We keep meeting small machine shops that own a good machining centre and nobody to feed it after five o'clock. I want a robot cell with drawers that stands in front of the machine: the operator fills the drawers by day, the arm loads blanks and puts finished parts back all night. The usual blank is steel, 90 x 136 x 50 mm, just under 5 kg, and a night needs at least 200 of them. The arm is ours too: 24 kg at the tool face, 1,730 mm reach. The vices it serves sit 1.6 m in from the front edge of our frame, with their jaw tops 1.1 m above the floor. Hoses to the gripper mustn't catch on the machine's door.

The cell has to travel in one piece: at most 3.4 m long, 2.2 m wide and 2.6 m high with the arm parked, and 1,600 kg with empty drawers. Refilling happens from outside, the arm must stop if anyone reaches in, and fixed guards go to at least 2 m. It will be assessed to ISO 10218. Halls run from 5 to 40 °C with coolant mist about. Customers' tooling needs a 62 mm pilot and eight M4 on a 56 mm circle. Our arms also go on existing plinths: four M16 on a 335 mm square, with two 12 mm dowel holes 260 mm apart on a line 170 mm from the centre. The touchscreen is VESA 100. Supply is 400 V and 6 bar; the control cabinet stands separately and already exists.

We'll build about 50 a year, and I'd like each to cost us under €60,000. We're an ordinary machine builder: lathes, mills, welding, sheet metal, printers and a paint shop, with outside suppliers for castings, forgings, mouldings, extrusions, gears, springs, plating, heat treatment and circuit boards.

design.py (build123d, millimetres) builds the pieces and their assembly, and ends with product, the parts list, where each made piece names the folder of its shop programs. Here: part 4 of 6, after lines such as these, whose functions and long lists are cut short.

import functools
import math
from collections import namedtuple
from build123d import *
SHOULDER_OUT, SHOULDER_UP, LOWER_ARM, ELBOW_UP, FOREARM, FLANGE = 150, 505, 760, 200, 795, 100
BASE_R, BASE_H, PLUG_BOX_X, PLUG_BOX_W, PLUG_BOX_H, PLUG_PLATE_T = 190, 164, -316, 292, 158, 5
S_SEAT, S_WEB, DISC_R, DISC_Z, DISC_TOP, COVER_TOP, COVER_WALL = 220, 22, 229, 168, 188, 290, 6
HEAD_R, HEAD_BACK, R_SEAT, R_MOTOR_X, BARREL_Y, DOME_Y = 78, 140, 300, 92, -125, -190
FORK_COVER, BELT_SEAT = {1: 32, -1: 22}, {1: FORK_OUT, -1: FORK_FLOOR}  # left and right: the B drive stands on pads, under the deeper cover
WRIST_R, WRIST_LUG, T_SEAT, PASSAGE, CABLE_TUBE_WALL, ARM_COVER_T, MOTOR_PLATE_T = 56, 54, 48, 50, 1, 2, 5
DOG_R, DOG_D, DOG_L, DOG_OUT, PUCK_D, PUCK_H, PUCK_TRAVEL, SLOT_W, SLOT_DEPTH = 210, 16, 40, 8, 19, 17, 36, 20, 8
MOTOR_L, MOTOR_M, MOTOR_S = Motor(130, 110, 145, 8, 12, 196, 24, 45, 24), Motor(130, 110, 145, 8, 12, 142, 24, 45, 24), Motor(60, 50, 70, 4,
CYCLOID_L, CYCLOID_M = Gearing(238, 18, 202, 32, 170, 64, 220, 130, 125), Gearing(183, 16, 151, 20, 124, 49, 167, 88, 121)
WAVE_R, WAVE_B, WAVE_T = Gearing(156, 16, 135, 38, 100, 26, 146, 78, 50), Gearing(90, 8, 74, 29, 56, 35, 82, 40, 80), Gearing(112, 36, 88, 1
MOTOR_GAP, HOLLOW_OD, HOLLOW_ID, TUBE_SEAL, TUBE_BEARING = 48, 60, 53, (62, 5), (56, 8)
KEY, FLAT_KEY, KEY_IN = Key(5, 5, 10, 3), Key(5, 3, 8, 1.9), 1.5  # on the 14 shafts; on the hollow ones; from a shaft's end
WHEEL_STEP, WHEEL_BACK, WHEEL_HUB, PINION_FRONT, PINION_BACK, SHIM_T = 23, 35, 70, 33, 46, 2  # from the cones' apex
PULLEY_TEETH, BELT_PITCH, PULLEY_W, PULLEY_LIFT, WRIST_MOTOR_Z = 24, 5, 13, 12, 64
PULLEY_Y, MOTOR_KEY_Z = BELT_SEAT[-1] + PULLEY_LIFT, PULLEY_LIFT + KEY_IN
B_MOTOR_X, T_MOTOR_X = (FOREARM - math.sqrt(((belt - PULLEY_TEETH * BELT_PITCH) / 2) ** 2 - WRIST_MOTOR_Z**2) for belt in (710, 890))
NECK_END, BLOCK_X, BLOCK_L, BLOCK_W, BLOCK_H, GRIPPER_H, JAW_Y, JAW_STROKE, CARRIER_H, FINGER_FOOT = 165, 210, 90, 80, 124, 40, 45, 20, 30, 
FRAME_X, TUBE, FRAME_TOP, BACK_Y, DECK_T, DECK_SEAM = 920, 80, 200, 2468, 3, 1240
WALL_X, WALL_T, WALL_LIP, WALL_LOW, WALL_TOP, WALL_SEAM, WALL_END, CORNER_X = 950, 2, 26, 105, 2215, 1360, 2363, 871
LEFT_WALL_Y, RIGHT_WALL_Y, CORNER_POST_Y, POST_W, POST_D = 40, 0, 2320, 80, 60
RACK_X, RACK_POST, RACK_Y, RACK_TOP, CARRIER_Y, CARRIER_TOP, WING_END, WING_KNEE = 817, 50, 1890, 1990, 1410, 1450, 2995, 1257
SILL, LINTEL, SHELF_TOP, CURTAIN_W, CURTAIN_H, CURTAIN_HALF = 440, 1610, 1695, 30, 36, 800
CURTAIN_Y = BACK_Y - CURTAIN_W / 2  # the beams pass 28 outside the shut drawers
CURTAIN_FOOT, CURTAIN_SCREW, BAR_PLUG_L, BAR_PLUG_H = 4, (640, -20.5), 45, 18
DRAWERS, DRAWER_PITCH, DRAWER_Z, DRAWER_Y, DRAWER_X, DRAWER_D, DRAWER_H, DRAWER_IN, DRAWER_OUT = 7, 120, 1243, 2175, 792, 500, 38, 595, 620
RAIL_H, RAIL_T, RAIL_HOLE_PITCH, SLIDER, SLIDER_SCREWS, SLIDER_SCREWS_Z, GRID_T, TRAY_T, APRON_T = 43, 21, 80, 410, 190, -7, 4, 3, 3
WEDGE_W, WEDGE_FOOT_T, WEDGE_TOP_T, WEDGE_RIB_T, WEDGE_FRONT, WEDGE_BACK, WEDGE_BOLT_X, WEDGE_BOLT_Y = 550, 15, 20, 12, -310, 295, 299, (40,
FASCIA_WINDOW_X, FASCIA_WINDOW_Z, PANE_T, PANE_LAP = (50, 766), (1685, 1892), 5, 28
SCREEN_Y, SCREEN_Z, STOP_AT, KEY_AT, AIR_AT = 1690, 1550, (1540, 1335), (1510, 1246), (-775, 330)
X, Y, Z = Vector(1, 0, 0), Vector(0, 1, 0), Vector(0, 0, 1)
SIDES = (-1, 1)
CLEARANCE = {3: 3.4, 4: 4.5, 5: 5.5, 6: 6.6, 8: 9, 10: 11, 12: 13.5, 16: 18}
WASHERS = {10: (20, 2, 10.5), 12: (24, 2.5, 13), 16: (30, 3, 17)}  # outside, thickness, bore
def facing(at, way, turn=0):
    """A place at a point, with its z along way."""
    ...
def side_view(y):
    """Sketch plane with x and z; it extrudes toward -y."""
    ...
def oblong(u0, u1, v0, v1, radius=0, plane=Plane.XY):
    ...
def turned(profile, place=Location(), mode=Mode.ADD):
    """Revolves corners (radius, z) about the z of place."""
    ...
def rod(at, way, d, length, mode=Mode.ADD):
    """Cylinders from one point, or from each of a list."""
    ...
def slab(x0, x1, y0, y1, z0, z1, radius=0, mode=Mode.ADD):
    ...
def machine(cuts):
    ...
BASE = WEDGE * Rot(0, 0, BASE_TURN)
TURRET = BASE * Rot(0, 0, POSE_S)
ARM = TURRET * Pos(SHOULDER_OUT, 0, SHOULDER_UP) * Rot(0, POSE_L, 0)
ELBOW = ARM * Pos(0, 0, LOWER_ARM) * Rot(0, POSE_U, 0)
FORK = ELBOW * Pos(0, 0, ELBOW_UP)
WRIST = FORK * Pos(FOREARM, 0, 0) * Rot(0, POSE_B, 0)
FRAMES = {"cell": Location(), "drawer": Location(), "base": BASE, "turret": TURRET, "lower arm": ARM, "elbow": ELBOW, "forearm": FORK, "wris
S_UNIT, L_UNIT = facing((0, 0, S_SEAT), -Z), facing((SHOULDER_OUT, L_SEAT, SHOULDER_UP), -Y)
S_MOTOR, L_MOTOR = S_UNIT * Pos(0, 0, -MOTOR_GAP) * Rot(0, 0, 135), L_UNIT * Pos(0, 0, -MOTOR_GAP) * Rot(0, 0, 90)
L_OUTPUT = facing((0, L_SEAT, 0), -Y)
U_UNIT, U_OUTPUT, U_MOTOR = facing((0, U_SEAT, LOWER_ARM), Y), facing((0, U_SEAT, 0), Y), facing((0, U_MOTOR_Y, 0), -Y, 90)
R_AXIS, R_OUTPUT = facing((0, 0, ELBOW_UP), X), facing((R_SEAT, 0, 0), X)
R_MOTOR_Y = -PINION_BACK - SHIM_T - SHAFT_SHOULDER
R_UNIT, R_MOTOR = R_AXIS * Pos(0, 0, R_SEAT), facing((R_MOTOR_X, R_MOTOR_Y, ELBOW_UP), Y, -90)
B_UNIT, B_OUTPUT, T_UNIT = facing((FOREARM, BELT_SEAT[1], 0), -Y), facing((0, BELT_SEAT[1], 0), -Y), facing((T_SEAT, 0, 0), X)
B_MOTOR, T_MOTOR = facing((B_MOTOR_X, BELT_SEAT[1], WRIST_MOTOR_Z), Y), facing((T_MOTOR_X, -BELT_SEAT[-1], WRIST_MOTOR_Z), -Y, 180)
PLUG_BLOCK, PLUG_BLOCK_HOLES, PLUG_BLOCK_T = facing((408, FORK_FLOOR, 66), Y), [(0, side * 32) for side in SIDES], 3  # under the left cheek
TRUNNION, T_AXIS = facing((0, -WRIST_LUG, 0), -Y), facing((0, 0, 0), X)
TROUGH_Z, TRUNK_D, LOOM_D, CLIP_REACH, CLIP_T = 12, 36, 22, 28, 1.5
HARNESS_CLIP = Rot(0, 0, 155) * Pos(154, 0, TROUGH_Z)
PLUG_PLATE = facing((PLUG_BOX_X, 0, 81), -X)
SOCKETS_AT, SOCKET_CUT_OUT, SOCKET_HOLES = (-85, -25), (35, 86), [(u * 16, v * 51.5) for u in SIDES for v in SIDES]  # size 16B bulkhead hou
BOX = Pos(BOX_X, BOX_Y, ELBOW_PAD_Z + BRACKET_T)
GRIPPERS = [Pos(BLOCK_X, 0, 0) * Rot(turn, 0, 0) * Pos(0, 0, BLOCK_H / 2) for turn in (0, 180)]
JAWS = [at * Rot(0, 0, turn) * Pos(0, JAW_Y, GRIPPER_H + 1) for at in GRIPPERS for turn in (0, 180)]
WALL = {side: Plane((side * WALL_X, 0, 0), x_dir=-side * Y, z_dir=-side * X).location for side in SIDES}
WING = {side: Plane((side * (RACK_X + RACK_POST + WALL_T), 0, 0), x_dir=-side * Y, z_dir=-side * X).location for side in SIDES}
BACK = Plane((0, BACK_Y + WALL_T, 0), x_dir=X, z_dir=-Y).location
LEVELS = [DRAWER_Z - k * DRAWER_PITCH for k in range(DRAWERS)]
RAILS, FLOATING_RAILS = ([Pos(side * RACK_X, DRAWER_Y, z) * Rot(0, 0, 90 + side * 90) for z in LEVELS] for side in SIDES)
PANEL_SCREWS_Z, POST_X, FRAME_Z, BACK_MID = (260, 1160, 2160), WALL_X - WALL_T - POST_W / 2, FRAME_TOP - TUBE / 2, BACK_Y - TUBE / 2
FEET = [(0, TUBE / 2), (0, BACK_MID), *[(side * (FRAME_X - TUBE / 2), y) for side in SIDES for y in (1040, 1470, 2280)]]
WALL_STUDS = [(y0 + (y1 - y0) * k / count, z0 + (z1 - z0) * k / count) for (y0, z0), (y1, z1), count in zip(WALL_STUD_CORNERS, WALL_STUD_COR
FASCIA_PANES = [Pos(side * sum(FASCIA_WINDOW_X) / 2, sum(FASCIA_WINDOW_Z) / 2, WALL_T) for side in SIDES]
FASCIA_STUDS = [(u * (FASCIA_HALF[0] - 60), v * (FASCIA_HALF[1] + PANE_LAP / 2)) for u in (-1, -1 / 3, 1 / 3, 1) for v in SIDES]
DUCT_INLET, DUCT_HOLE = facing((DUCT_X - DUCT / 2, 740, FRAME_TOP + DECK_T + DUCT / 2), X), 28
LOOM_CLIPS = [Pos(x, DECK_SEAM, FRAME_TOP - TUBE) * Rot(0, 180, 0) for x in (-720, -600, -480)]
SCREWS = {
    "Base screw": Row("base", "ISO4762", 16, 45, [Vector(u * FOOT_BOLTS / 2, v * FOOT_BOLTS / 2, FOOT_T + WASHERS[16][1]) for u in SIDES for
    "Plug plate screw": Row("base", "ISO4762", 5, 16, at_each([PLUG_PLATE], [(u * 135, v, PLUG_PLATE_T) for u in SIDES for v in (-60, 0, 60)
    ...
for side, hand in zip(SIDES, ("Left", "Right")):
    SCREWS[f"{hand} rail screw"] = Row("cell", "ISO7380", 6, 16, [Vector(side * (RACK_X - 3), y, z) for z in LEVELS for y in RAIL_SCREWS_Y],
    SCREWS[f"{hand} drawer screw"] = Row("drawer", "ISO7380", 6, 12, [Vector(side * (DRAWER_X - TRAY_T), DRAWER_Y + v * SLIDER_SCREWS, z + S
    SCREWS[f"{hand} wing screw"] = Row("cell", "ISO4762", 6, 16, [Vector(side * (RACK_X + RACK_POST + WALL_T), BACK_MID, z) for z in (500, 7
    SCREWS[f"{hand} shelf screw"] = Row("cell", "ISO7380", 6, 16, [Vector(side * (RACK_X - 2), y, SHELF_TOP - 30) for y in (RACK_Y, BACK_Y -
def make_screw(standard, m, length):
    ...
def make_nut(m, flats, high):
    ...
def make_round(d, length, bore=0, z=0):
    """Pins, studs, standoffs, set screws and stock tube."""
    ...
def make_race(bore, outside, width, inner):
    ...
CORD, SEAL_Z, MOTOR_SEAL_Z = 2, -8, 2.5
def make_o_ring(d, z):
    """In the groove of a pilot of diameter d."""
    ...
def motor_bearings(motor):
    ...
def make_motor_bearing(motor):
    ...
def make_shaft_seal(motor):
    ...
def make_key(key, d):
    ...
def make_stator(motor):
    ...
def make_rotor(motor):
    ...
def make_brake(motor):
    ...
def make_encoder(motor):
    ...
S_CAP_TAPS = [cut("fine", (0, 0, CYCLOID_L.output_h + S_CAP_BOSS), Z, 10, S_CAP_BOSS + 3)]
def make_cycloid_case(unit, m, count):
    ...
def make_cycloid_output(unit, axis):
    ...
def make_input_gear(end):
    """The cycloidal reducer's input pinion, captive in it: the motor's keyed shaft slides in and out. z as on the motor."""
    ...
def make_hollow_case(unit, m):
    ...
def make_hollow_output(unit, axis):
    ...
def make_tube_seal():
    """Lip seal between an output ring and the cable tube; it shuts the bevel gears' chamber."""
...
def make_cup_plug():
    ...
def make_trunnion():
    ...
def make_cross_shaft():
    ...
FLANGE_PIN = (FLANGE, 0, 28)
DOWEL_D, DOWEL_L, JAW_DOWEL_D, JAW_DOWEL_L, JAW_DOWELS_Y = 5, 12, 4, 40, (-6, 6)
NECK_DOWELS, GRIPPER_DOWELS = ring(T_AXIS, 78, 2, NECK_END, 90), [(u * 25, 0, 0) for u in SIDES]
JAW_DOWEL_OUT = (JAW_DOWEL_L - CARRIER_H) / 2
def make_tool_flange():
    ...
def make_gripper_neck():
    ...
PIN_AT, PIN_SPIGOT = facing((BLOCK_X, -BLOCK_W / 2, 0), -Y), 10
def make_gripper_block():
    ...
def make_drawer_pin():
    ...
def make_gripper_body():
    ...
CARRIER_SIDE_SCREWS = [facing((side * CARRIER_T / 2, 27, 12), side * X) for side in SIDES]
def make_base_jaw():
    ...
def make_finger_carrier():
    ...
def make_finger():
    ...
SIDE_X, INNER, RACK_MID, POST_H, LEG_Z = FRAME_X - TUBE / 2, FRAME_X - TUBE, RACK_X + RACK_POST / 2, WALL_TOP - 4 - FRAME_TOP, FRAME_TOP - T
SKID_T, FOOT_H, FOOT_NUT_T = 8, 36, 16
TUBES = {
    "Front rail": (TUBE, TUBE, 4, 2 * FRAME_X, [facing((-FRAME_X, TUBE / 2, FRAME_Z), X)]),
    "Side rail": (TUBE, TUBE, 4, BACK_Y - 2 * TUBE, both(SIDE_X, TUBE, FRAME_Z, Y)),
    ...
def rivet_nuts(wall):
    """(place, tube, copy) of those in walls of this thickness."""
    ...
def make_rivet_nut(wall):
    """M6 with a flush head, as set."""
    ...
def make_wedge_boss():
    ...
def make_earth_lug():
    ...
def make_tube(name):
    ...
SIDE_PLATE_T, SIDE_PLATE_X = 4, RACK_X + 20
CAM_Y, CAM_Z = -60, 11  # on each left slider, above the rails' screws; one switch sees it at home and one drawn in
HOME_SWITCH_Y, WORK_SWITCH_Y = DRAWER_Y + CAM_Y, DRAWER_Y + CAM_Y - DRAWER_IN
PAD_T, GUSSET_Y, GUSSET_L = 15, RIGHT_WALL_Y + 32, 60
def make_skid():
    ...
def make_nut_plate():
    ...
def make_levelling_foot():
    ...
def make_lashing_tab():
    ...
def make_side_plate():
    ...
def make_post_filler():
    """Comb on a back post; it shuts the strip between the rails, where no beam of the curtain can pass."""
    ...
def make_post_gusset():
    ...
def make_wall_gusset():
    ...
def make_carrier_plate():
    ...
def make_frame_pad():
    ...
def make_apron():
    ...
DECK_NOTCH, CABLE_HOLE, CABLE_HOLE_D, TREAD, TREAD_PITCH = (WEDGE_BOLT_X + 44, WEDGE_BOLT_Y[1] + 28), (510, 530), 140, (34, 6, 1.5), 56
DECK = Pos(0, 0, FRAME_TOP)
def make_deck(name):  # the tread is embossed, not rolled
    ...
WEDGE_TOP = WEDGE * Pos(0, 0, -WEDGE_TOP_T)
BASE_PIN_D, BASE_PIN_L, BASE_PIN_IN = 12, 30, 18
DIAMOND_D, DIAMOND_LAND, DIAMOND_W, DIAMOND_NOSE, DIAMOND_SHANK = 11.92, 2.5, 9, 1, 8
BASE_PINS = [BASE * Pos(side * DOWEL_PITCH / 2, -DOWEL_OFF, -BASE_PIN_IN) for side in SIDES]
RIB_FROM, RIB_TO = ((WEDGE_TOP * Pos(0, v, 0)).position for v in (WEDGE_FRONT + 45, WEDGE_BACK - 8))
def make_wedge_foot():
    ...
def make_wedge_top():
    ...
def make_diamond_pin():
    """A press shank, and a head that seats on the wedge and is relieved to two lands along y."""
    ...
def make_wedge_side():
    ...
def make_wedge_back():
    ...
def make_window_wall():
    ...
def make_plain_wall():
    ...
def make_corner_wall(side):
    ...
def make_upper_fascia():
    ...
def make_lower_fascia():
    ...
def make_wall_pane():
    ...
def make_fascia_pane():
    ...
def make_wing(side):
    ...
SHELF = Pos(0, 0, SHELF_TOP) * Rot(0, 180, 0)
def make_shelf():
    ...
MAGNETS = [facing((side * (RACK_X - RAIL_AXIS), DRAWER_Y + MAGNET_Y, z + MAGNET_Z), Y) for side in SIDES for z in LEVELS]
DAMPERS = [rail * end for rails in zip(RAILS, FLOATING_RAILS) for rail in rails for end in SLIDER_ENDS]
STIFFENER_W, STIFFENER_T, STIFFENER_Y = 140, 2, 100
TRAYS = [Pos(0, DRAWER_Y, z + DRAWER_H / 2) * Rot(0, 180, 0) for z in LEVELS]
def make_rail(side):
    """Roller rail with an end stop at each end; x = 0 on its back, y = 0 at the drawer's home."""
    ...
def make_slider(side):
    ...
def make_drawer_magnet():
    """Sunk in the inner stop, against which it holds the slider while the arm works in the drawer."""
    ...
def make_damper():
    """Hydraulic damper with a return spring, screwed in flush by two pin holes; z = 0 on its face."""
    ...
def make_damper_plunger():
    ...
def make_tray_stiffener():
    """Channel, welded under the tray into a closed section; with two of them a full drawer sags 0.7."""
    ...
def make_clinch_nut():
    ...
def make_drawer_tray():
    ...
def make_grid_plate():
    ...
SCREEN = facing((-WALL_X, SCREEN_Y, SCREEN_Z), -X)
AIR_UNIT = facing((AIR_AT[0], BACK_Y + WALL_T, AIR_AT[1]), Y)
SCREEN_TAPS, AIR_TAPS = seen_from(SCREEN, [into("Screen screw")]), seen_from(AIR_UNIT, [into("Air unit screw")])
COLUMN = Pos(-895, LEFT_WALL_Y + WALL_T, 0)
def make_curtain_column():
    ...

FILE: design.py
def make_column_plug():
    with BuildPart() as p:
        slab(-18, 18, -84, -60, 430, 540, 5)
    return p.part


CURTAINS = [Pos(0, CURTAIN_Y, SILL), Pos(0, CURTAIN_Y, LINTEL) * Rot(180, 0, 0)]
CURTAIN_BRACKETS = [Pos(side * CURTAIN_SCREW[0], CURTAIN_Y, z) * Rot(0, turn, 0) for z, turn in ((SILL, 0), (LINTEL, 180)) for side in SIDES]


def make_curtain_bar():
    """Its beams reach to 10 from either end, past the plug that is let into its back."""
    with BuildPart() as p:
        extrude(oblong(-CURTAIN_W / 2, CURTAIN_W / 2, CURTAIN_FOOT, CURTAIN_H, 4, Plane.YZ), CURTAIN_HALF, both=True)
        slab(-CURTAIN_HALF, BAR_PLUG_L - CURTAIN_HALF, -CURTAIN_W, CURTAIN_W, 0, CURTAIN_FOOT + BAR_PLUG_H, mode=Mode.SUBTRACT)
    return p.part


def make_bar_plug():
    with BuildPart() as p:
        extrude(oblong(-CURTAIN_W / 2, CURTAIN_W / 2, CURTAIN_FOOT, CURTAIN_FOOT + BAR_PLUG_H, 4, Plane.YZ.offset(-CURTAIN_HALF)), BAR_PLUG_L)
    return p.part


def make_curtain_bracket():
    with BuildPart() as p:
        slab(-15, 15, CURTAIN_SCREW[1] - 7, CURTAIN_W / 2, 0, CURTAIN_FOOT, 3)
        rod((0, CURTAIN_SCREW[1], 0), Z, CLEARANCE[6], CURTAIN_FOOT, Mode.SUBTRACT)
    return p.part


def make_touchscreen():
    with BuildPart() as p:
        slab(-90, 90, -80, 80, 0, 24, 20)
        slab(-260, -80, -30, 30, 0, 20)  # swivel arm and its domed foot
        turned([(0, 0), (65, 0), (65, 20, 16), (30, 40, 50), (0, 40)], Pos(-260, 0, 0))
        slab(-235, 235, -140, 140, 24, 66, 8)
        slab(-218, 218, -123, 123, 64, 66, mode=Mode.SUBTRACT)
        machine(SCREEN_TAPS)
    return p.part


@functools.cache
def make_panel_switch(collar, head, high):
    """22 mm operator: bezel, head and threaded neck."""
    with BuildPart() as p:
        turned([(0, -40), (10, -40), (10, -12), (11, -12), (11, 0), (collar / 2, 0), (collar / 2, 3), (head / 3, 4), (head / 3, 0.6 * high), (head / 2, 0.6 * high), (head / 2, high, 3), (0, high)])
    return p.part


def make_air_unit():
    """Shut-off valve, filter and regulator, G3/8."""
    with BuildPart() as p:
        slab(-45, 45, -22, 22, 0, 50, 4)
        rod((-18, -20, 28), -Y, 34, 48)
        rod((-18, 20, 28), Y, 36, 78)
        rod((24, -20, 28), -Y, 30, 30)
        rod((-18, 0, 50), Z, 38, 14)
        rod((45, 0, 28), X, 18, 24)
        machine(AIR_TAPS)
    return p.part


def make_drawer_switch():
    with BuildPart() as p:
        turned([(0, -25), (4, -25), (4, 0), (6, 0), (6, 20), (0, 20)])
    return p.part


def screws(name):
    row = SCREWS[name]
    return [FRAMES[row.body] * facing(at, row.way) * make_screw(row.standard, row.m, row.length) for at in row.points]


def washers_under(name):
    row = SCREWS[name]
    return [FRAMES[row.body] * facing(at, -row.way) * make_round(*WASHERS[row.m]) for at in row.points]


def tubes(name):
    tube = make_tube(name)
    return [at * tube for at in TUBES[name][4]]


def copies(places, piece):
    return [at * piece for at in places]


LARGE_MOTORS, SMALL_MOTORS = [TURRET * S_MOTOR, TURRET * L_MOTOR], [ELBOW * R_MOTOR, FORK * B_MOTOR, FORK * T_MOTOR]
# The driven shafts stand with their keys toward their motors. A belt runs between the inner flange of one pulley and the outer flange of the other.
B_INPUT, T_INPUT = (FORK * Plane((FOREARM, y, 0), x_dir=(x - FOREARM, 0, WRIST_MOTOR_Z), z_dir=-Y).location for x, y in ((B_MOTOR_X, BELT_SEAT[1]), (T_MOTOR_X, 0)))
PULLEYS = [FORK * B_MOTOR * Pos(0, 0, PULLEY_LIFT), B_INPUT * Pos(0, 0, -PULLEY_LIFT - PULLEY_W), FORK * T_MOTOR * Pos(0, 0, PULLEY_LIFT), T_INPUT * Pos(0, 0, PULLEY_Y + PULLEY_W) * Rot(180, 0, 0)]
PINIONS = [ELBOW * R_MOTOR * Pos(0, 0, -R_MOTOR_Y) * Rot(180, 0, 0), T_INPUT]
WHEELS = [meshed(wheel, pinion) for wheel, pinion in zip((ELBOW * R_AXIS * Pos(0, 0, R_MOTOR_X), WRIST * T_AXIS), PINIONS)]
KEYS = [*[at * Pos(0, 0, KEY_IN) for at in PULLEYS], ELBOW * R_MOTOR * Pos(0, 0, MOTOR_KEY_Z), T_INPUT * Pos(0, 0, PINION_FRONT + KEY_IN)]
FLAT_KEYS = [*[at * Pos(0, 0, WHEEL_STEP + KEY_IN) for at in WHEELS], WHEELS[0] * Pos(0, 0, WHEEL_STEP + R_SHAFT_KEYS[1])]
PORTS = [BASE * PLUG_PLATE * Pos(*at, PLUG_PLATE_T) for at in (AIR_PORT, GREASE_PORT)]
S_INLET = BASE * S_UNIT * Pos(S_CAP_TAPS[0].points[0])
LARGE_NUTS = [*[at * Pos(0, 0, -PLUG_PLATE_T - BULKHEAD_NUT) for at in PORTS], ELBOW * FITTINGS["Air elbow"][0] * Pos(0, 0, -BOX_WALL - BULKHEAD_NUT)]
SMALL_NUTS = [ELBOW * at * Pos(0, 0, -BOX_WALL - BULKHEAD_NUT) for at in FITTINGS["Gripper air elbow"]]
SLEEVE_GLAND = TURRET * Pos(*HARNESS_AT, COVER_TOP)
OUTPUT_FACES = [FORK * R_OUTPUT * Pos(0, 0, WAVE_R.output_h), WRIST * T_UNIT * Pos(0, 0, WAVE_T.output_h)]
CELL = BASE * PLUG_PLATE * Pos(*CELL_PORT, PLUG_PLATE_T)
PUCK = BASE * Pos(-DOG_R, PUCK_TRAVEL, PLUG_BOX_H - SLOT_DEPTH)  # at the low end of its slot
DOWEL_JOINTS = [facing(at, X) for at in NECK_DOWELS] + [at * Pos(*p) for at in GRIPPERS for p in GRIPPER_DOWELS]
BELTS = [FORK * Plane((FOREARM, side * (BELT_SEAT[side] + PULLEY_LIFT + PULLEY_W / 2), 0), x_dir=(x - FOREARM, 0, WRIST_MOTOR_Z), z_dir=Y).location for x, side in ((B_MOTOR_X, 1), (T_MOTOR_X, -1))]
BOARD = BASE * PLUG_PLATE * Pos(*BOARD_AT, PLUG_PLATE_T - 12) * Rot(0, 180, 0)
STUDS = [WALL[-1] * Pos(*at, 0) for at in WALL_STUDS] + [BACK * pane * Pos(*at, -WALL_T) for pane in FASCIA_PANES for at in FASCIA_STUDS]
PANEL_SWITCHES = [facing((-WALL_X, *at), -X) for at in (STOP_AT, KEY_AT)]

if __name__ == "__main__":
    assembly = Compound(children=[
        *tubes("Front rail"),  # Front rail
        *tubes("Side rail"),  # Side rail
        *tubes("Back rail"),  # Back rail
        *tubes("Wedge member"),  # Wedge member
        *tubes("Seam member"),  # Seam member
        *tubes("Rack member"),  # Rack member
        *tubes("Wedge bearer"),  # Wedge bearer
        *tubes("Deck bearer"),  # Deck bearer
        *tubes("Side bearer"),  # Side bearer
        *tubes("Skid leg"),  # Skid leg
        *tubes("Foot leg"),  # Foot leg
        *tubes("Column post"),  # Column post
        *tubes("Wall post"),  # Wall post
        *tubes("Seam post"),  # Seam post
        *tubes("Carrier post"),  # Carrier post
        *tubes("Rack post"),  # Rack post
        *tubes("Left back post"),  # Left back post
        *tubes("Right back post"),  # Right back post
        *tubes("Curtain beam"),  # Curtain beam
        *tubes("Rack beam"),  # Rack beam
        *tubes("Wing upright"),  # Wing upright
        *tubes("Wing rib"),  # Wing rib
        *tubes("Floor duct"),  # Floor duct
        *copies([Pos(side * SIDE_X, 0, 0) for side in SIDES], make_skid()),  # Skid
        *copies([Pos(*at, FOOT_H) for at in FEET], make_nut_plate()),  # Nut plate
        *copies([Pos(at.X, at.Y, LEG_Z) for at in SCREWS["Wedge screw"].points], make_wedge_boss()),  # Wedge boss
        *copies([at for at, *_ in rivet_nuts(3)], make_rivet_nut(3)),  # Post rivet nut
        *copies([at for at, *_ in rivet_nuts(4)], make_rivet_nut(4)),  # Frame rivet nut
        Pos(SCREWS["Earth screw"].points[0]) * make_earth_lug(),  # Earth lug-1
        *copies([Pos(*at, FOOT_H - 8) for at in FEET], make_nut(16, 24, 8)),  # Foot nut
        *copies([Pos(*at, 0) for at in FEET], make_levelling_foot()),  # Levelling foot
        *copies([Pos(side * 640, BACK_Y - 30, LEG_Z) * Rot(90, 0, 0) for side in SIDES] + [Pos(side * (SIDE_X + 20) - 4, 2100, LEG_Z) * Rot(90, 90, 0) for side in SIDES], make_lashing_tab()),  # Lashing tab
        *copies([Plane.YZ.offset(side * SIDE_PLATE_X - SIDE_PLATE_T / 2).location for side in SIDES], make_side_plate()),  # Side plate
        side_view(RACK_Y).location * make_apron(),  # Apron-1
        *copies([Plane.YZ.offset(side * SIDE_PLATE_X - SIDE_PLATE_T / 2).location for side in SIDES], make_carrier_plate()),  # Carrier plate
        *copies([Pos(side * WEDGE_BOLT_X, TUBE / 2, LEG_Z - PAD_T) for side in SIDES], make_frame_pad()),  # Frame pad
        Pos(POST_X - POST_W / 2, 0, FRAME_TOP) * side_view(GUSSET_Y + SKID_T / 2).location * make_wall_gusset(),  # Wall gusset-1
        Pos(POST_W / 2 - POST_X, 0, FRAME_TOP) * side_view(51).location * make_post_gusset(),  # Post gusset-1
        *copies([Pos(0, BACK_Y + WALL_T / 2, 0) * Rot(0, 0, turn) * side_view(WALL_T / 2).location for turn in (180, 0)], make_post_filler()),  # Post filler
        DECK * make_deck("Front deck"),  # Front deck-1
        DECK * make_deck("Back deck"),  # Back deck-1
        DECK * Pos(*CABLE_HOLE, DECK_T) * make_grommet(CABLE_HOLE_D, DECK_T),  # Deck grommet-1
        DUCT_INLET * make_bush(DUCT_HOLE, 24, 6),  # Duct bush-1
        DECK * make_wedge_foot(),  # Wedge foot-1
        WEDGE_TOP * make_wedge_top(),  # Wedge top-1
        *copies([Plane.YZ.offset(x).location for x in (-WEDGE_W / 2, WEDGE_W / 2 - WEDGE_RIB_T)], make_wedge_side()),  # Wedge side
        side_view(RIB_TO.Y).location * make_wedge_back(),  # Wedge back-1
        BASE_PINS[0] * make_round(BASE_PIN_D, BASE_PIN_L),  # Base dowel-1
        BASE_PINS[1] * make_diamond_pin(),  # Diamond pin-1
        WALL[-1] * make_window_wall(),  # Window wall-1
        WALL[1] * make_plain_wall(),  # Plain wall-1
        WALL[-1] * make_corner_wall(-1),  # Left corner wall-1
        WALL[1] * make_corner_wall(1),  # Right corner wall-1
        BACK * make_upper_fascia(),  # Upper fascia-1
        BACK * make_lower_fascia(),  # Lower fascia-1
        WALL[-1] * Pos(0, 0, WALL_T) * make_wall_pane(),  # Wall pane-1
        *copies([BACK * at for at in FASCIA_PANES], make_fascia_pane()),  # Fascia pane
        *copies(STUDS, make_round(5, 15)),  # Pane stud
        *copies([at * Pos(0, 0, WALL_T + PANE_T) for at in STUDS], make_round(10, 1, 5.3)),  # Pane washer
        *copies([at * Pos(0, 0, WALL_T + PANE_T + 1) for at in STUDS], make_nut(5, 8, 6.2)),  # Pane nut
        WING[-1] * make_wing(-1),  # Left wing-1
        WING[1] * make_wing(1),  # Right wing-1
        SHELF * make_shelf(),  # Shelf-1
        *copies(RAILS, make_rail(-1)),  # Rail
        *copies(FLOATING_RAILS, make_rail(1)),  # Floating rail
        *copies(RAILS, make_slider(-1)),  # Slider
        *copies(FLOATING_RAILS, make_slider(1)),  # Floating slider
        *copies(MAGNETS, make_drawer_magnet()),  # Drawer magnet
        *copies(DAMPERS, make_damper()),  # Drawer damper
        *copies(DAMPERS, make_damper_plunger()),  # Damper plunger
        *copies(TRAYS, make_drawer_tray()),  # Drawer tray
        *copies([Pos(0, DRAWER_Y + side * STIFFENER_Y, z - DRAWER_H / 2) for z in LEVELS for side in SIDES], make_tray_stiffener()),  # Tray stiffener
        *copies([facing(at - Z * (GRID_T + TRAY_T), -Z) for at in SCREWS["Grid screw"].points], make_clinch_nut()),  # Grid nut
        *copies([Pos(0, DRAWER_Y, z + DRAWER_H / 2) for z in LEVELS], make_grid_plate()),  # Grid plate
        *copies([facing((-SIDE_PLATE_X - SIDE_PLATE_T / 2, HOME_SWITCH_Y, z + CAM_Z), -X) for z in LEVELS], make_drawer_switch()),  # Home switch
        *copies([facing((-SIDE_PLATE_X - SIDE_PLATE_T / 2, WORK_SWITCH_Y, z + CAM_Z), -X) for z in LEVELS], make_drawer_switch()),  # Work switch
        COLUMN * make_curtain_column(),  # Curtain column-1
        COLUMN * make_column_plug(),  # Column plug-1
        *copies(CURTAINS, make_curtain_bar()),  # Curtain bar
        *copies(CURTAINS, make_bar_plug()),  # Bar plug
        *copies(CURTAIN_BRACKETS, make_curtain_bracket()),  # Curtain bracket
        SCREEN * make_touchscreen(),  # Touchscreen-1
        PANEL_SWITCHES[0] * make_panel_switch(66, 40, 40),  # Stop button-1
        PANEL_SWITCHES[1] * make_panel_switch(30, 24, 16),  # Key switch-1
        *copies([at * Pos(0, 0, -WALL_T - 6) for at in PANEL_SWITCHES], make_nut(22, 28, 6)),  # Switch nut
        AIR_UNIT * make_air_unit(),  # Air unit-1
        BASE * make_base(),  # Base-1
        PUCK * make_stop_puck(),  # Stop puck-1

        BASE * HARNESS_CLIP * make_clip(TRUNK_D),  # Harness clip-1
        *copies(LOOM_CLIPS, make_clip(LOOM_D)),  # Loom clip
        BASE * PLUG_PLATE * make_plug_plate(),  # Plug plate-1
        *copies([BASE * PLUG_PLATE * Pos(u, 0, PLUG_PLATE_T) for u in SOCKETS_AT], make_socket()),  # Socket
        CELL * make_cell_holder(),  # Cell holder-1
        CELL * Pos(0, 0, -PLUG_PLATE_T - 6) * make_nut(HOLDER_D, 38, 6),  # Holder nut-1
        CELL * make_round(CELL_D, CELL_L, z=-CELL_L),  # Lithium cell-1
        CELL * make_cell_cap(),  # Cell cap-1
        PORTS[0] * make_push_in(UNION),  # Air inlet-1
        PORTS[1] * make_push_in(UNION),  # Grease inlet-1
        PORTS[1] * hose_ends(UNION)[0] * make_stem_plug(),  # Grease inlet plug-1
        S_INLET * make_push_in(STUD_FITTING),  # S grease fitting-1
        *copies(LARGE_NUTS, make_nut(UNION.m, UNION.flats, BULKHEAD_NUT)),  # Union nut
        *copies(SMALL_NUTS, make_nut(GRIPPER_ELBOW.m, GRIPPER_ELBOW.flats, BULKHEAD_NUT)),  # Elbow nut
        *copies([BOARD * Pos(*at, -12) for at in BOARD_HOLES], make_round(4.2, 12, 3)),  # Board standoff
        BOARD * make_battery_board(),  # Battery board-1
        *copies([BOARD * Pos(*at, 1.6) for at in BOARD_HOLES], make_screw("ISO7380", 3, 6)),  # Board screw
        *copies([TURRET * S_UNIT, TURRET * L_UNIT], make_cycloid_case(CYCLOID_L, 10, 12)),  # Main reducer case
        BASE * S_UNIT * make_cycloid_output(CYCLOID_L, "S"),  # S reducer output-1
        ARM * L_OUTPUT * make_cycloid_output(CYCLOID_L, "L"),  # L reducer output-1
        *copies(LARGE_MOTORS, make_input_gear(108)),  # Main input gear
        *copies(LARGE_MOTORS, make_stator(MOTOR_L)),  # Main stator
        *copies(LARGE_MOTORS, make_rotor(MOTOR_L)),  # Main rotor
        *copies(LARGE_MOTORS, make_brake(MOTOR_L)),  # Main brake
        *copies(LARGE_MOTORS, make_encoder(MOTOR_L)),  # Main encoder
        *copies([at * place for at in LARGE_MOTORS for place in motor_bearings(MOTOR_L)], make_motor_bearing(MOTOR_L)),  # Main bearing
        *copies(LARGE_MOTORS, make_shaft_seal(MOTOR_L)),  # Main shaft seal
        *copies(LARGE_MOTORS, make_o_ring(MOTOR_L.pilot, MOTOR_SEAL_Z)),  # Main flange seal
        *copies([TURRET * S_UNIT, TURRET * L_UNIT], make_o_ring(CYCLOID_L.pilot, SEAL_Z)),  # Main reducer seal
        TURRET * make_turret(),  # Turret-1
        TURRET * Pos(DOG_R, 0, DISC_Z - DOG_OUT) * make_round(DOG_D, DOG_L),  # Stop dog-1
        TURRET * make_turret_cover(),  # Turret cover-1
        SLEEVE_GLAND * make_sleeve_gland(),  # Sleeve gland-1
        SLEEVE_GLAND * Pos(0, 0, -COVER_WALL - GLAND_NUT[1]) * make_nut(GLAND_M, *GLAND_NUT),  # Gland nut-1
        TURRET * Pos(*LEADS_AT, COVER_TOP) * make_grommet(LEADS_HOLE, COVER_WALL),  # Grommet-1
        TURRET * Pos(*RISER_AT, DISC_Z) * make_bush(RISER_HOLE, TRUNK_D, 20),  # Harness bush-1
        ARM * make_lower_arm(),  # Lower arm-1
        ARM * ARM_COVER * make_arm_cover(),  # Arm cover-1
        ARM * Pos(*SLEEVE_AT, ARM_CLAMPS[0].points[1].Z) * make_sleeve_clamp(),  # Sleeve clamp-1
        ARM * U_UNIT * make_cycloid_case(CYCLOID_M, 8, 16),  # U reducer case-1
        ELBOW * U_OUTPUT * make_cycloid_output(CYCLOID_M, "U"),  # U reducer output-1
        ELBOW * U_MOTOR * make_input_gear(136),  # U input gear-1
        ELBOW * U_MOTOR * make_stator(MOTOR_M),  # U stator-1
        ELBOW * U_MOTOR * make_rotor(MOTOR_M),  # U rotor-1
        ELBOW * U_MOTOR * make_brake(MOTOR_M),  # U brake-1
        ELBOW * U_MOTOR * make_encoder(MOTOR_M),  # U encoder-1
        *copies([ELBOW * U_MOTOR * place for place in motor_bearings(MOTOR_M)], make_motor_bearing(MOTOR_M)),  # U bearing
        ELBOW * U_MOTOR * make_shaft_seal(MOTOR_M),  # U shaft seal-1
        ELBOW * U_MOTOR * make_o_ring(MOTOR_M.pilot, MOTOR_SEAL_Z),  # U flange seal-1
        ARM * U_UNIT * make_o_ring(CYCLOID_M.pilot, SEAL_Z),  # U reducer seal-1
        ELBOW * R_UNIT * make_o_ring(WAVE_R.pilot, SEAL_Z),  # R reducer seal-1
        ELBOW * make_elbow_housing(),  # Elbow housing-1
        ELBOW * make_elbow_dome(),  # Elbow dome-1
        ELBOW * SPOUT * Pos(0, 0, SPOUT_L - (COLLAR_L + BAND_W) / 2) * make_sleeve_band(),  # Sleeve band-1
        ELBOW * make_gear_case(),  # Gear case-1
        WHEELS[0] * Pos(0, 0, WHEEL_STEP) * make_r_shaft(),  # R shaft-1
        ELBOW * R_AXIS * Pos(0, 0, GEAR_CASE_BACK) * make_r_cable_tube(),  # R cable tube-1
        ELBOW * R_AXIS * Pos(0, 0, GEAR_CASE_BACK) * make_bush(PASSAGE, 46, 10),  # Tube bush-1
        ELBOW * WRIST_BUSH * make_bush(WRIST_LEADS_HOLE, WRIST_BUNDLE, 13),  # Wrist lead bush-1
        ELBOW * R_BUSH * make_bush(R_LEADS_HOLE, 14, 14),  # Lead bush-1
        ELBOW * U_BUSH * make_bush(U_LEADS_HOLE, 16, 13),  # U lead bush-1
        FORK * BAY_BUSH * make_bush(BAY_BUSH_HOLE, WRIST_BUNDLE, 13),  # Bay bush-1
        FORK * PLUG_BLOCK * make_plug_block(),  # Plug block-1
        *copies([ELBOW * at for at in ELBOW_PLUGS] + [FORK * at for at in FOREARM_PLUGS], make_round(HOLE_PLUG_D, 6)),  # Hole plug
        ELBOW * R_AXIS * Pos(0, 0, HEAD_BACK + 3) * make_race(60, 78, 10, False),  # R bearing outer-1
        ELBOW * R_AXIS * Pos(0, 0, HEAD_BACK + 3) * make_race(60, 78, 10, True),  # R bearing inner-1
        ELBOW * R_UNIT * make_hollow_case(WAVE_R, 5),  # R reducer case-1
        FORK * R_OUTPUT * make_hollow_output(WAVE_R, "R"),  # R flexspline-1
        WHEELS[0] * Pos(0, 0, R_SEAT - R_MOTOR_X) * make_r_generator(),  # R wave generator-1
        *copies([at * Pos(0, 0, -TUBE_SEAL[1]) for at in OUTPUT_FACES], make_tube_seal()),  # Tube seal
        *copies([at * Pos(0, 0, -TUBE_SEAL[1] - TUBE_BEARING[1]) for at in OUTPUT_FACES], make_tube_bearing()),  # Tube bearing
        *copies(WHEELS, make_bevel_wheel()),  # Bevel wheel
        *copies([at * WHEEL_SCREW for at in WHEELS], make_round(4, 5, z=-5)),  # Wheel set screw
        *copies(FLAT_KEYS, make_key(FLAT_KEY, HOLLOW_OD)),  # Flat key
        *copies(KEYS, make_key(KEY, MOTOR_S.shaft)),  # Parallel key
        *copies(PINIONS, make_bevel_pinion()),  # Bevel pinion
        *copies([at * Pos(0, 0, PINION_BACK) for at in PINIONS], make_round(18, SHIM_T, MOTOR_S.shaft + 0.1)),  # Pinion shim
        *copies([at * PINION_SCREW for at in PINIONS], make_round(3, 5, z=-5)),  # Pinion set screw
        *copies(SMALL_MOTORS, make_stator(MOTOR_S)),  # Wrist stator
        *copies(SMALL_MOTORS, make_rotor(MOTOR_S)),  # Wrist rotor
        *copies(SMALL_MOTORS, make_brake(MOTOR_S)),  # Wrist brake
        *copies(SMALL_MOTORS, make_encoder(MOTOR_S)),  # Wrist encoder
        *copies([at * place for at in SMALL_MOTORS for place in motor_bearings(MOTOR_S)], make_motor_bearing(MOTOR_S)),  # Wrist bearing
        *copies(SMALL_MOTORS, make_shaft_seal(MOTOR_S)),  # Wrist shaft seal
        ELBOW * BRACKET * make_box_bracket(),  # Box bracket-1
        ELBOW * BOX * make_valve_box(),  # Valve box-1
        ELBOW * BOX * make_box_lid(),  # Box lid-1
        ELBOW * BOX * make_valve_block(),  # Valve block-1
        ELBOW * BOX * make_terminal_strip(),  # Terminal strip-1
        *copies([ELBOW * at for at in FITTINGS["Box gland"]], make_fitting(*FITTING_SIZES["Box gland"])),  # Box gland
        *copies([ELBOW * at for at in FITTINGS["Air elbow"]], make_push_in(AIR_ELBOW)),  # Air elbow
        *copies([ELBOW * at for at in FITTINGS["Silencer"]], make_fitting(*FITTING_SIZES["Silencer"])),  # Silencer
        *copies([ELBOW * at for at in FITTINGS["Gripper air elbow"]], make_push_in(GRIPPER_ELBOW)),  # Gripper air elbow
        *copies([ELBOW * at for at in FITTINGS["Blanking plug"]], make_fitting(*FITTING_SIZES["Blanking plug"])),  # Blanking plug
        *copies([ELBOW * at for at in FITTINGS["Gland plug"]], make_fitting(*FITTING_SIZES["Gland plug"])),  # Gland plug
        FORK * make_forearm(),  # Forearm-1
        FORK * make_cheek_cover(1),  # Left cheek cover-1
        FORK * make_cheek_cover(-1),  # Right cheek cover-1
        *copies(SMALL_MOTORS[1:], make_motor_plate()),  # Motor plate
        *copies(PULLEYS, make_pulley()),  # Pulley
        *copies([at * PULLEY_SCREW for at in PULLEYS], make_round(4, 6, z=-6)),  # Pulley set screw
        BELTS[0] * make_belt(B_MOTOR_X),  # B belt-1
        BELTS[1] * make_belt(T_MOTOR_X),  # T belt-1
        FORK * B_UNIT * make_cup_case(),  # B reducer case-1
        WRIST * B_OUTPUT * make_cup_output(),  # B flexspline-1
        B_INPUT * make_cup_generator(),  # B wave generator-1
        FORK * facing((FOREARM, B_BEARING_Y, 0), -Y) * make_race(70, 90, 10, False),  # B bearing outer-1
        FORK * facing((FOREARM, B_BEARING_Y, 0), -Y) * make_race(70, 90, 10, True),  # B bearing inner-1
        WRIST * make_wrist_body(),  # Wrist body-1
        *copies([WRIST * facing(at, -Y) for at in B_KEY_HOLES.points], make_cup_plug()),  # Cup plug
        WRIST * TRUNNION * make_trunnion(),  # Trunnion-1
        T_INPUT * Pos(0, 0, PINION_FRONT) * make_cross_shaft(),  # Cross shaft-1
        *copies([WRIST * TRUNNION * Pos(0, 0, z) for z in (-6, 16)], make_race(15, 24, 5, False)),  # Cross bearing outer
        *copies([WRIST * TRUNNION * Pos(0, 0, z) for z in (-6, 16)], make_race(15, 24, 5, True)),  # Cross bearing inner
        WRIST * T_AXIS * Pos(0, 0, T_TUBE_X) * make_t_cable_tube(),  # T cable tube-1
        WRIST * T_UNIT * make_hollow_case(WAVE_T, 4),  # T reducer case-1
        WRIST * T_UNIT * make_hollow_output(WAVE_T, "T"),  # T flexspline-1
        WHEELS[1] * Pos(0, 0, T_SEAT) * make_t_generator(),  # T wave generator-1
        WRIST * T_UNIT * make_o_ring(WAVE_T.pilot, SEAL_Z),  # T reducer seal-1
        WRIST * T_AXIS * make_tool_flange(),  # Tool flange-1
        WRIST * facing(FLANGE_PIN, X) * Pos(0, 0, -5) * make_round(4, 10),  # Flange dowel-1
        WRIST * T_AXIS * make_gripper_neck(),  # Gripper neck-1
        WRIST * make_gripper_block(),  # Gripper block-1
        WRIST * PIN_AT * make_drawer_pin(),  # Drawer pin-1
        *copies([WRIST * at for at in GRIPPERS], make_gripper_body()),  # Gripper body
        *copies([WRIST * at for at in JAWS], make_base_jaw()),  # Base jaw
        *copies([WRIST * at for at in JAWS], make_finger_carrier()),  # Finger carrier
        *copies([WRIST * at * Pos(0, 0, CARRIER_H) for at in JAWS], make_finger()),  # Finger
        *copies([WRIST * at * Pos(0, 0, -DOWEL_L / 2) for at in DOWEL_JOINTS], make_round(DOWEL_D, DOWEL_L)),  # Gripper dowel
        *copies([WRIST * at * Pos(0, y, -JAW_DOWEL_OUT) for at in JAWS for y in JAW_DOWELS_Y], make_round(JAW_DOWEL_D, JAW_DOWEL_L)),  # Jaw dowel
        *copies([WRIST * at * side for at in JAWS for side in CARRIER_SIDE_SCREWS], make_screw("ISO7380", 5, 8)),  # Carrier side screw
        *washers_under("L output screw"),  # L output washer
        *washers_under("U output screw"),  # U output washer
        *washers_under("Base screw"),  # Base washer
        *washers_under("Wedge screw"),  # Wedge washer
        *screws("Base screw"),  # Base screw
        *screws("Plug plate screw"),  # Plug plate screw
        *screws("Socket screw"),  # Socket screw
        *screws("Clip screw"),  # Clip screw
        *screws("S output screw"),  # S output screw
        *screws("S case screw"),  # S case screw
        *screws("S motor screw"),  # S motor screw
        *screws("L case screw"),  # L case screw
        *screws("L motor screw"),  # L motor screw
        *screws("S grease plug"),  # S grease plug
        *screws("L grease plug"),  # L grease plug
        *screws("U grease plug"),  # U grease plug
        *screws("L outlet plug"),  # L outlet plug
        *screws("U outlet plug"),  # U outlet plug
        *screws("R grease plug"),  # R grease plug
        *screws("R vent plug"),  # R vent plug
        *screws("T grease plug"),  # T grease plug
        *screws("T vent plug"),  # T vent plug
        *screws("Turret cover screw"),  # Turret cover screw
        *screws("Cover ear screw"),  # Cover ear screw
        *screws("L output screw"),  # L output screw
        *screws("U case screw"),  # U case screw
        *screws("Arm cover screw"),  # Arm cover screw
        *screws("U output screw"),  # U output screw
        *screws("U motor screw"),  # U motor screw
        *screws("R case screw"),  # R case screw
        *screws("Gear case screw"),  # Gear case screw
        *screws("R motor screw"),  # R motor screw
        *screws("Dome screw"),  # Dome screw
        *screws("Bracket screw"),  # Bracket screw
        *screws("Lid screw"),  # Lid screw
        *screws("Valve screw"),  # Valve screw
        *screws("Terminal screw"),  # Terminal screw
        *screws("R output screw"),  # R output screw
        *screws("B case screw"),  # B case screw
        *screws("B motor screw"),  # B motor screw
        *screws("T motor screw"),  # T motor screw
        *screws("B plate screw"),  # B plate screw
        *screws("T plate screw"),  # T plate screw
        *screws("Plug block screw"),  # Plug block screw
        *screws("Left cheek screw"),  # Left cheek screw
        *screws("Right cheek screw"),  # Right cheek screw
        *screws("B output screw"),  # B output screw
        *screws("Trunnion screw"),  # Trunnion screw
        *screws("T case screw"),  # T case screw
        *screws("Flange screw"),  # Flange screw
        *screws("Neck screw"),  # Neck screw
        *screws("Block screw"),  # Block screw
        *screws("Upper gripper screw"),  # Upper gripper screw
        *screws("Lower gripper screw"),  # Lower gripper screw
        *screws("Upper carrier screw"),  # Upper carrier screw
        *screws("Lower carrier screw"),  # Lower carrier screw
        *screws("Upper finger screw"),  # Upper finger screw
        *screws("Lower finger screw"),  # Lower finger screw
        *screws("Wedge screw"),  # Wedge screw
        *screws("Deck screw"),  # Deck screw
        *screws("Earth screw"),  # Earth screw
        *screws("Loom screw"),  # Loom screw
        *screws("Duct screw"),  # Duct screw
        *screws("Window wall screw"),  # Window wall screw
        *screws("Plain wall screw"),  # Plain wall screw
        *screws("Left wall screw"),  # Left wall screw
        *screws("Right wall screw"),  # Right wall screw
        *screws("Upper fascia screw"),  # Upper fascia screw
        *screws("Lower fascia screw"),  # Lower fascia screw
        *screws("Column screw"),  # Column screw
        *screws("Lower curtain screw"),  # Lower curtain screw
        *screws("Upper curtain screw"),  # Upper curtain screw
        *screws("Screen screw"),  # Screen screw
        *screws("Air unit screw"),  # Air unit screw
        *screws("Grid screw"),  # Grid screw
        *screws("Left rail screw"),  # Left rail screw
        *screws("Left drawer screw"),  # Left drawer screw
        *screws("Left wing screw"),  # Left wing screw
        *screws("Left shelf screw"),  # Left shelf screw
        *screws("Right rail screw"),  # Right rail screw
        *screws("Right drawer screw"),  # Right drawer screw
        *screws("Right wing screw"),  # Right wing screw
        *screws("Right shelf screw"),  # Right shelf screw
    ])

    # ============================================================ the product
    DARK, WHITE, YELLOW, BLACK, STEEL = "#3b4047 paint", "#e9e9e3 paint", "#f0c814 paint", "#15161a paint", "mild steel S235"
    CURTAIN = "safety light curtain 1600, 14 mm resolution, without blind zone, 24 V"

    def made(names, material, finish):
        return {name: {"folder": name.lower().replace(" ", "_"), "material": material, "finish": finish} for name in names}

    def unit(bought, finish, material="steel", **grams):
        return {name.replace("_", " "): {"bought": bought, "finish": finish, "material": material, "grams": g} for name, g in grams.items()}

    def male(d, pitch, start, end):
        return [{"male": True, "d": d, "pitch": pitch, "from": [0, 0, start], "to": [0, 0, end]}]

    def female(d, pitch, high):
        return [{**male(d, pitch, 0, high)[0], "male": False}]

    pieces = {
        **made([name for name in TUBES if not name.startswith(("Wing", "Floor"))], STEEL, WHITE),
        **made(["Skid", "Nut plate", "Wedge boss", "Lashing tab", "Side plate", "Carrier plate", "Frame pad", "Apron", "Post gusset", "Post filler", "Wall gusset", "Wedge foot", "Wedge top", "Wedge side", "Wedge back", "Shelf", "Drawer tray", "Tray stiffener",
                "Arm cover", "Plug plate"], STEEL, WHITE),
        **made(["Wing upright", "Wing rib", "Left wing", "Right wing", "Window wall", "Plain wall", "Left corner wall", "Right corner wall", "Upper fascia", "Lower fascia"], STEEL, DARK),
        **made(["Floor duct"], STEEL, "#8d8f8c paint"),
        **made(["Front deck", "Back deck", "Box bracket", "Motor plate"], "aluminium 5052-H32", "aluminium"),
        **made(["Grid plate"], "aluminium 5052-H32", BLACK),
        **made(["Wall pane", "Fascia pane"], "PC", "clear"),
        **made(["Base"], "cast iron", WHITE), **made(["Turret"], "ductile iron", DARK),
        **made(["Lower arm", "Forearm", "Left cheek cover", "Right cheek cover", "Wrist body"], "aluminium A356", WHITE),
        **made(["Turret cover", "Elbow housing", "Gear case"], "aluminium A356", DARK),
        **made(["Elbow dome"], "PA12", DARK),
        **made(["R shaft", "Trunnion", "Cross shaft", "Tool flange", "Stop puck"], "steel C45", "blackened steel"),
        **made(["R cable tube", "T cable tube"], "stainless steel 304", "stainless steel"), **made(["Drawer pin"], "alloy steel 42CrMo4", "zinc steel"),
        **made(["Pulley", "Gripper neck", "Gripper block"], "aluminium 6061-T6", "aluminium"),
        **made(["Finger carrier"], "aluminium 6061-T6", "black anodised aluminium"), **made(["Finger"], "steel C45", "zinc steel"),
        **made(["Battery board"], "FR4", "green plastic"),
        **unit("AC servo motor 200 V 2.5 kW, 0.64 N m/A, 4500 rpm at most, 130 flange, with 24 V brake, thermal protector and absolute encoder", BLACK, Main_stator=7500, Main_rotor=3200, Main_brake=2000, Main_encoder=400, Main_bearing=40),
        **unit("AC servo motor 200 V 1 kW, 0.64 N m/A, 4500 rpm at most, 130 flange, with 24 V brake, thermal protector and absolute encoder", BLACK, U_stator=4400, U_rotor=1700, U_brake=1300, U_encoder=350, U_bearing=40),
        **unit("AC servo motor 200 V 400 W, 6000 rpm at most, 60 flange, with 24 V brake, thermal protector and absolute encoder", BLACK, Wrist_stator=850, Wrist_rotor=350, Wrist_brake=400, Wrist_encoder=100, Wrist_bearing=12),
        **unit("cycloidal reducer size 160, 125:1, sealed, with main bearings", "blackened steel", Main_reducer_case=8500, S_reducer_output=13000, L_reducer_output=13000, Main_input_gear=550),
        **unit("cycloidal reducer size 60, 121:1, sealed, with main bearings", "blackened steel", U_reducer_case=3600, U_reducer_output=4900, U_input_gear=700),
        **unit("hollow strain wave reducer made to order, cup gear set size 40, 50:1, sealed, with crossed-roller and input bearings", "steel", R_reducer_case=2700, R_flexspline=1200, R_wave_generator=900),
        **unit("strain wave reducer made to order, high-torque cup gear set size 25, 80:1, 178 N m peak, sealed, with crossed-roller and input bearings", "steel", B_reducer_case=520, B_flexspline=370, B_wave_generator=300),
        **unit("hollow strain wave reducer made to order, large-bore ring gear set size 32, 30:1, 96 N m peak, sealed, with crossed-roller and input bearings", "steel", T_reducer_case=1400, T_flexspline=560, T_wave_generator=460),
        **unit("bevel gear module 1.5, 51 teeth, case-hardened and ground, bore H6 with keyway", "blackened steel", Bevel_wheel=130),
        **unit("parallel key DIN 6885 A 5 x 5 x 10", "steel", Parallel_key=2), **unit("parallel key DIN 6885 A 5 x 3 x 8", "steel", Flat_key=1), **unit("cup plug DIN 443 8", "zinc steel", Cup_plug=0.5),
        **unit("bevel gear module 1.5, 30 teeth, case-hardened and ground, bore H6 with keyway", "blackened steel", Bevel_pinion=110), **unit("shim pack 14 x 18 x 2", "steel", Pinion_shim=2),
        **unit("rotary lip seal 52 x 62 x 5", "black rubber", "rubber NBR", Tube_seal=5), **unit("plain bush 52 x 56 x 8, filled PTFE", "#d9d2b4 plastic", "acetal (POM)", Tube_bearing=4),
        **unit("ball bearing 6812-2RS, 60 x 78 x 10", "steel", R_bearing_outer=70, R_bearing_inner=35),
        **unit("ball bearing 6814-2RS, 70 x 90 x 10", "steel", B_bearing_outer=90, B_bearing_inner=45),
        "Cross bearing outer": {"bought": "BEARING 6802"}, "Cross bearing inner": {"bought": "BEARING 6802"},
        **unit("toothed belt HTD 710-5M-9", "black rubber", "rubber", B_belt=25), **unit("toothed belt HTD 890-5M-9", "black rubber", "rubber", T_belt=30),
        **unit("parallel gripper: double-acting air cylinder 6 bar with safety springs, 540 N and 20 mm a jaw, jaws linked by rack and pinion", "#a9a592 paint", "aluminium", Gripper_body=1100, Base_jaw=120),
        **unit("locating roller rail 43 x 1650 with slider, switch cam, end stops and centre detent", "zinc steel", Rail=3900, Slider=900),
        **unit("floating roller rail 43 x 1650 with slider and end stops", "zinc steel", Floating_rail=3000, Floating_slider=900),
        **unit("pot magnet 16 x 5 with M4 stud, 75 N", "nickel", Drawer_magnet=8),
        **unit("hydraulic damper M12 x 1, 10 stroke, 16 J, with return spring", "blackened steel", Drawer_damper=36, Damper_plunger=3),
        **unit("panel battery holder M32 x 1.5 for a C cell, with cap", "black plastic", "PA6", Cell_holder=22, Cell_cap=6), **unit("lock nut M32 x 1.5", "black plastic", "PA6", Holder_nut=4),
        **unit("primary lithium cell ER26500, 3.6 V 8.5 Ah, with fuse", "#e8e4d8 plastic", Lithium_cell=53),
        **unit("steel terminal box 300 x 150 x 80 with lid", "#cfd2cf paint", Valve_box=1500, Box_lid=700),
        **unit("valve block, two 5/2 valves 24 V 1 W", "aluminium", "aluminium", Valve_block=450), **unit("terminal strip, 8 ways", "grey plastic", "PA6", Terminal_strip=90),
        **unit("heavy-duty modular connector 16B with hood, 500 V, 6 x 70 A and 3 x 40 A with 24 x 10 A", "aluminium", "aluminium", Socket=420),
        **unit("elbow cable gland M16 x 1.5", "black plastic", "PA6", Box_gland=12), **unit("push-in bulkhead elbow M16 x 1 for 8 hose", "white plastic", "PA6", Air_elbow=30),
        **unit("push-in bulkhead elbow M14 x 1 for 6 hose", "#d8d2b8 plastic", "PA6", Gripper_air_elbow=24), **unit("silencer M10 x 1", "brass", "brass", Silencer=20),
        **unit("blanking plug M10 x 1", "grey plastic", "PA6", Blanking_plug=2), **unit("blanking plug M16 x 1.5", "grey plastic", "PA6", Gland_plug=3),
        **unit("push-in bulkhead union M16 x 1 for 8 hose", "nickel", "brass", Air_inlet=44, Grease_inlet=44), **unit("stem plug 8", "grey plastic", "PA6", Grease_inlet_plug=2),
        **unit("push-in fitting M10 x 1 for 8 hose", "nickel", "brass", S_grease_fitting=14), **unit("lock nut M16 x 1", "nickel", "brass", Union_nut=5), **unit("lock nut M14 x 1", "nickel", "brass", Elbow_nut=4),
        **unit("conduit gland M63 x 1.5 for a 50 sleeve, with strain relief", "black plastic", "PA6", Sleeve_gland=70), **unit("lock nut M63 x 1.5", "black plastic", "PA6", Gland_nut=12),
        **unit("worm-drive hose clamp 40-60 x 12", "stainless steel", Sleeve_band=28), **unit("plug block, four keyed 6-pole plug pairs, 250 V 9 A", "black plastic", "PA6", Plug_block=35),
        **unit("slit cable grommet 40 x 6", "black rubber", "rubber NBR", Grommet=6), **unit("edge grommet 140 x 3", "black rubber", "rubber NBR", Deck_grommet=25),
        **unit("cable bush 50 x 46", "black rubber", "rubber NBR", Tube_bush=6), **unit("split cable grip bush 44 x 36", "black rubber", "rubber NBR", Harness_bush=16),
        **unit("split cable grip bush 24 x 14", "black rubber", "rubber NBR", Lead_bush=6), **unit("split cable grip bush 32 x 16", "black rubber", "rubber NBR", U_lead_bush=12),
        **unit("rubber-lined cable clamp 36", "zinc steel", Harness_clip=26), **unit("rubber-lined cable clamp 22", "zinc steel", Loom_clip=16),
        **unit("split rubber cable clamp 50", "black rubber", "rubber NBR", Sleeve_clamp=120), **unit("cable grip bush 28 x 24", "black rubber", "rubber NBR", Duct_bush=3),
        **unit("split cable grip bush 28 x 15", "black rubber", "rubber NBR", Wrist_lead_bush=10), **unit("split cable grip bush 24 x 15", "black rubber", "rubber NBR", Bay_bush=6),
        **unit("sealing plug 8", "black rubber", "rubber NBR", Hole_plug=0.4),
        **unit("rivet nut M6, flush head, grip 3", "zinc steel", Post_rivet_nut=4), **unit("rivet nut M6, flush head, grip 4", "zinc steel", Frame_rivet_nut=4),
        **unit("earth ring terminal M6, toothed", "nickel", "copper", Earth_lug=3),
        **unit("levelling foot M16, 90 pad", "black plastic", Levelling_foot=380),
        **unit("safety light curtain 1800 in column, 24 V", YELLOW, "aluminium", Curtain_column=4200), **unit("safety light curtain 1800 in column, 24 V", "black plastic", "ABS", Column_plug=120),
        **unit(CURTAIN, YELLOW, "aluminium", Curtain_bar=2000), **unit(CURTAIN, "grey plastic", "PA6", Bar_plug=25, Curtain_bracket=6),
        **unit("touchscreen 19 inch 24 V 25 W", "black plastic", "ABS", Touchscreen=4500),
        **unit("emergency stop button 22 mm, two break contacts", "red plastic", "PA6", Stop_button=70), **unit("key switch 22 mm", "chrome", "zinc", Key_switch=60),
        **unit("lock nut M22 x 1.5", "black plastic", "PA6", Switch_nut=3),
        **unit("air service unit G3/8 with shut-off valve, 6 bar", "aluminium", "aluminium", Air_unit=520), **unit("inductive switch M8 x 1 with lock nut, 24 V, 2 mm range", "nickel", "brass", Home_switch=18, Work_switch=18),

        **unit(f"diamond locating pin, hardened and ground, shank {DIAMOND_SHANK} p6 x {BASE_PIN_IN}, head {DIAMOND_D} h6 x {BASE_PIN_L - BASE_PIN_IN}, lands {DIAMOND_LAND}", "steel", Diamond_pin=13),
        "Base dowel": {"bought": f"ISO2338 {BASE_PIN_D}x{BASE_PIN_L}"}, "Flange dowel": {"bought": "ISO2338 4x10"}, "Pane stud": {"bought": "STUD M5x15"}, "Pane nut": {"bought": "ISO7040 M5"},
        "Pane washer": {"bought": "ISO7089 M5"}, "Grid nut": {"bought": "CLINCH M5"}, "Foot nut": {"bought": "ISO4035 M16"},
        "Board standoff": {"bought": "STANDOFF M3x12"}, "Board screw": {"bought": "ISO7380 M3x6"}, "Pulley set screw": {"bought": "ISO4026 M4x6"}, "Pinion set screw": {"bought": "ISO4026 M3x5"},
        "Wheel set screw": {"bought": "ISO4026 M4x5"}, "Base washer": {"bought": "ISO7089 M16"}, "Wedge washer": {"bought": "ISO7089 M16"},
        "Stop dog": {"bought": f"ISO2338 {DOG_D}x{DOG_L}"}, "Gripper dowel": {"bought": f"ISO2338 {DOWEL_D}x{DOWEL_L}"}, "Jaw dowel": {"bought": f"ISO2338 {JAW_DOWEL_D}x{JAW_DOWEL_L}"},
        "L output washer": {"bought": "ISO7089 M12"}, "U output washer": {"bought": "ISO7089 M10"}, "Carrier side screw": {"bought": "ISO7380 M5x8"},
        **{name: {"bought": f"{row.standard} M{row.m}x{row.length}"} for name, row in SCREWS.items()},
    }
    # Seals come with their motor or reducer.
    for seal, host in {**{f"{size} shaft seal": f"{size} stator" for size in ("Main", "U", "Wrist")}, **{f"{size} flange seal": f"{size} stator" for size in ("Main", "U")},
                       **{f"{axis} reducer seal": f"{axis} reducer case" for axis in ("Main", "U", "R", "T")}}.items():
        pieces[seal] = {"bought": pieces[host]["bought"], "finish": "black rubber", "material": "rubber NBR", "grams": 2}
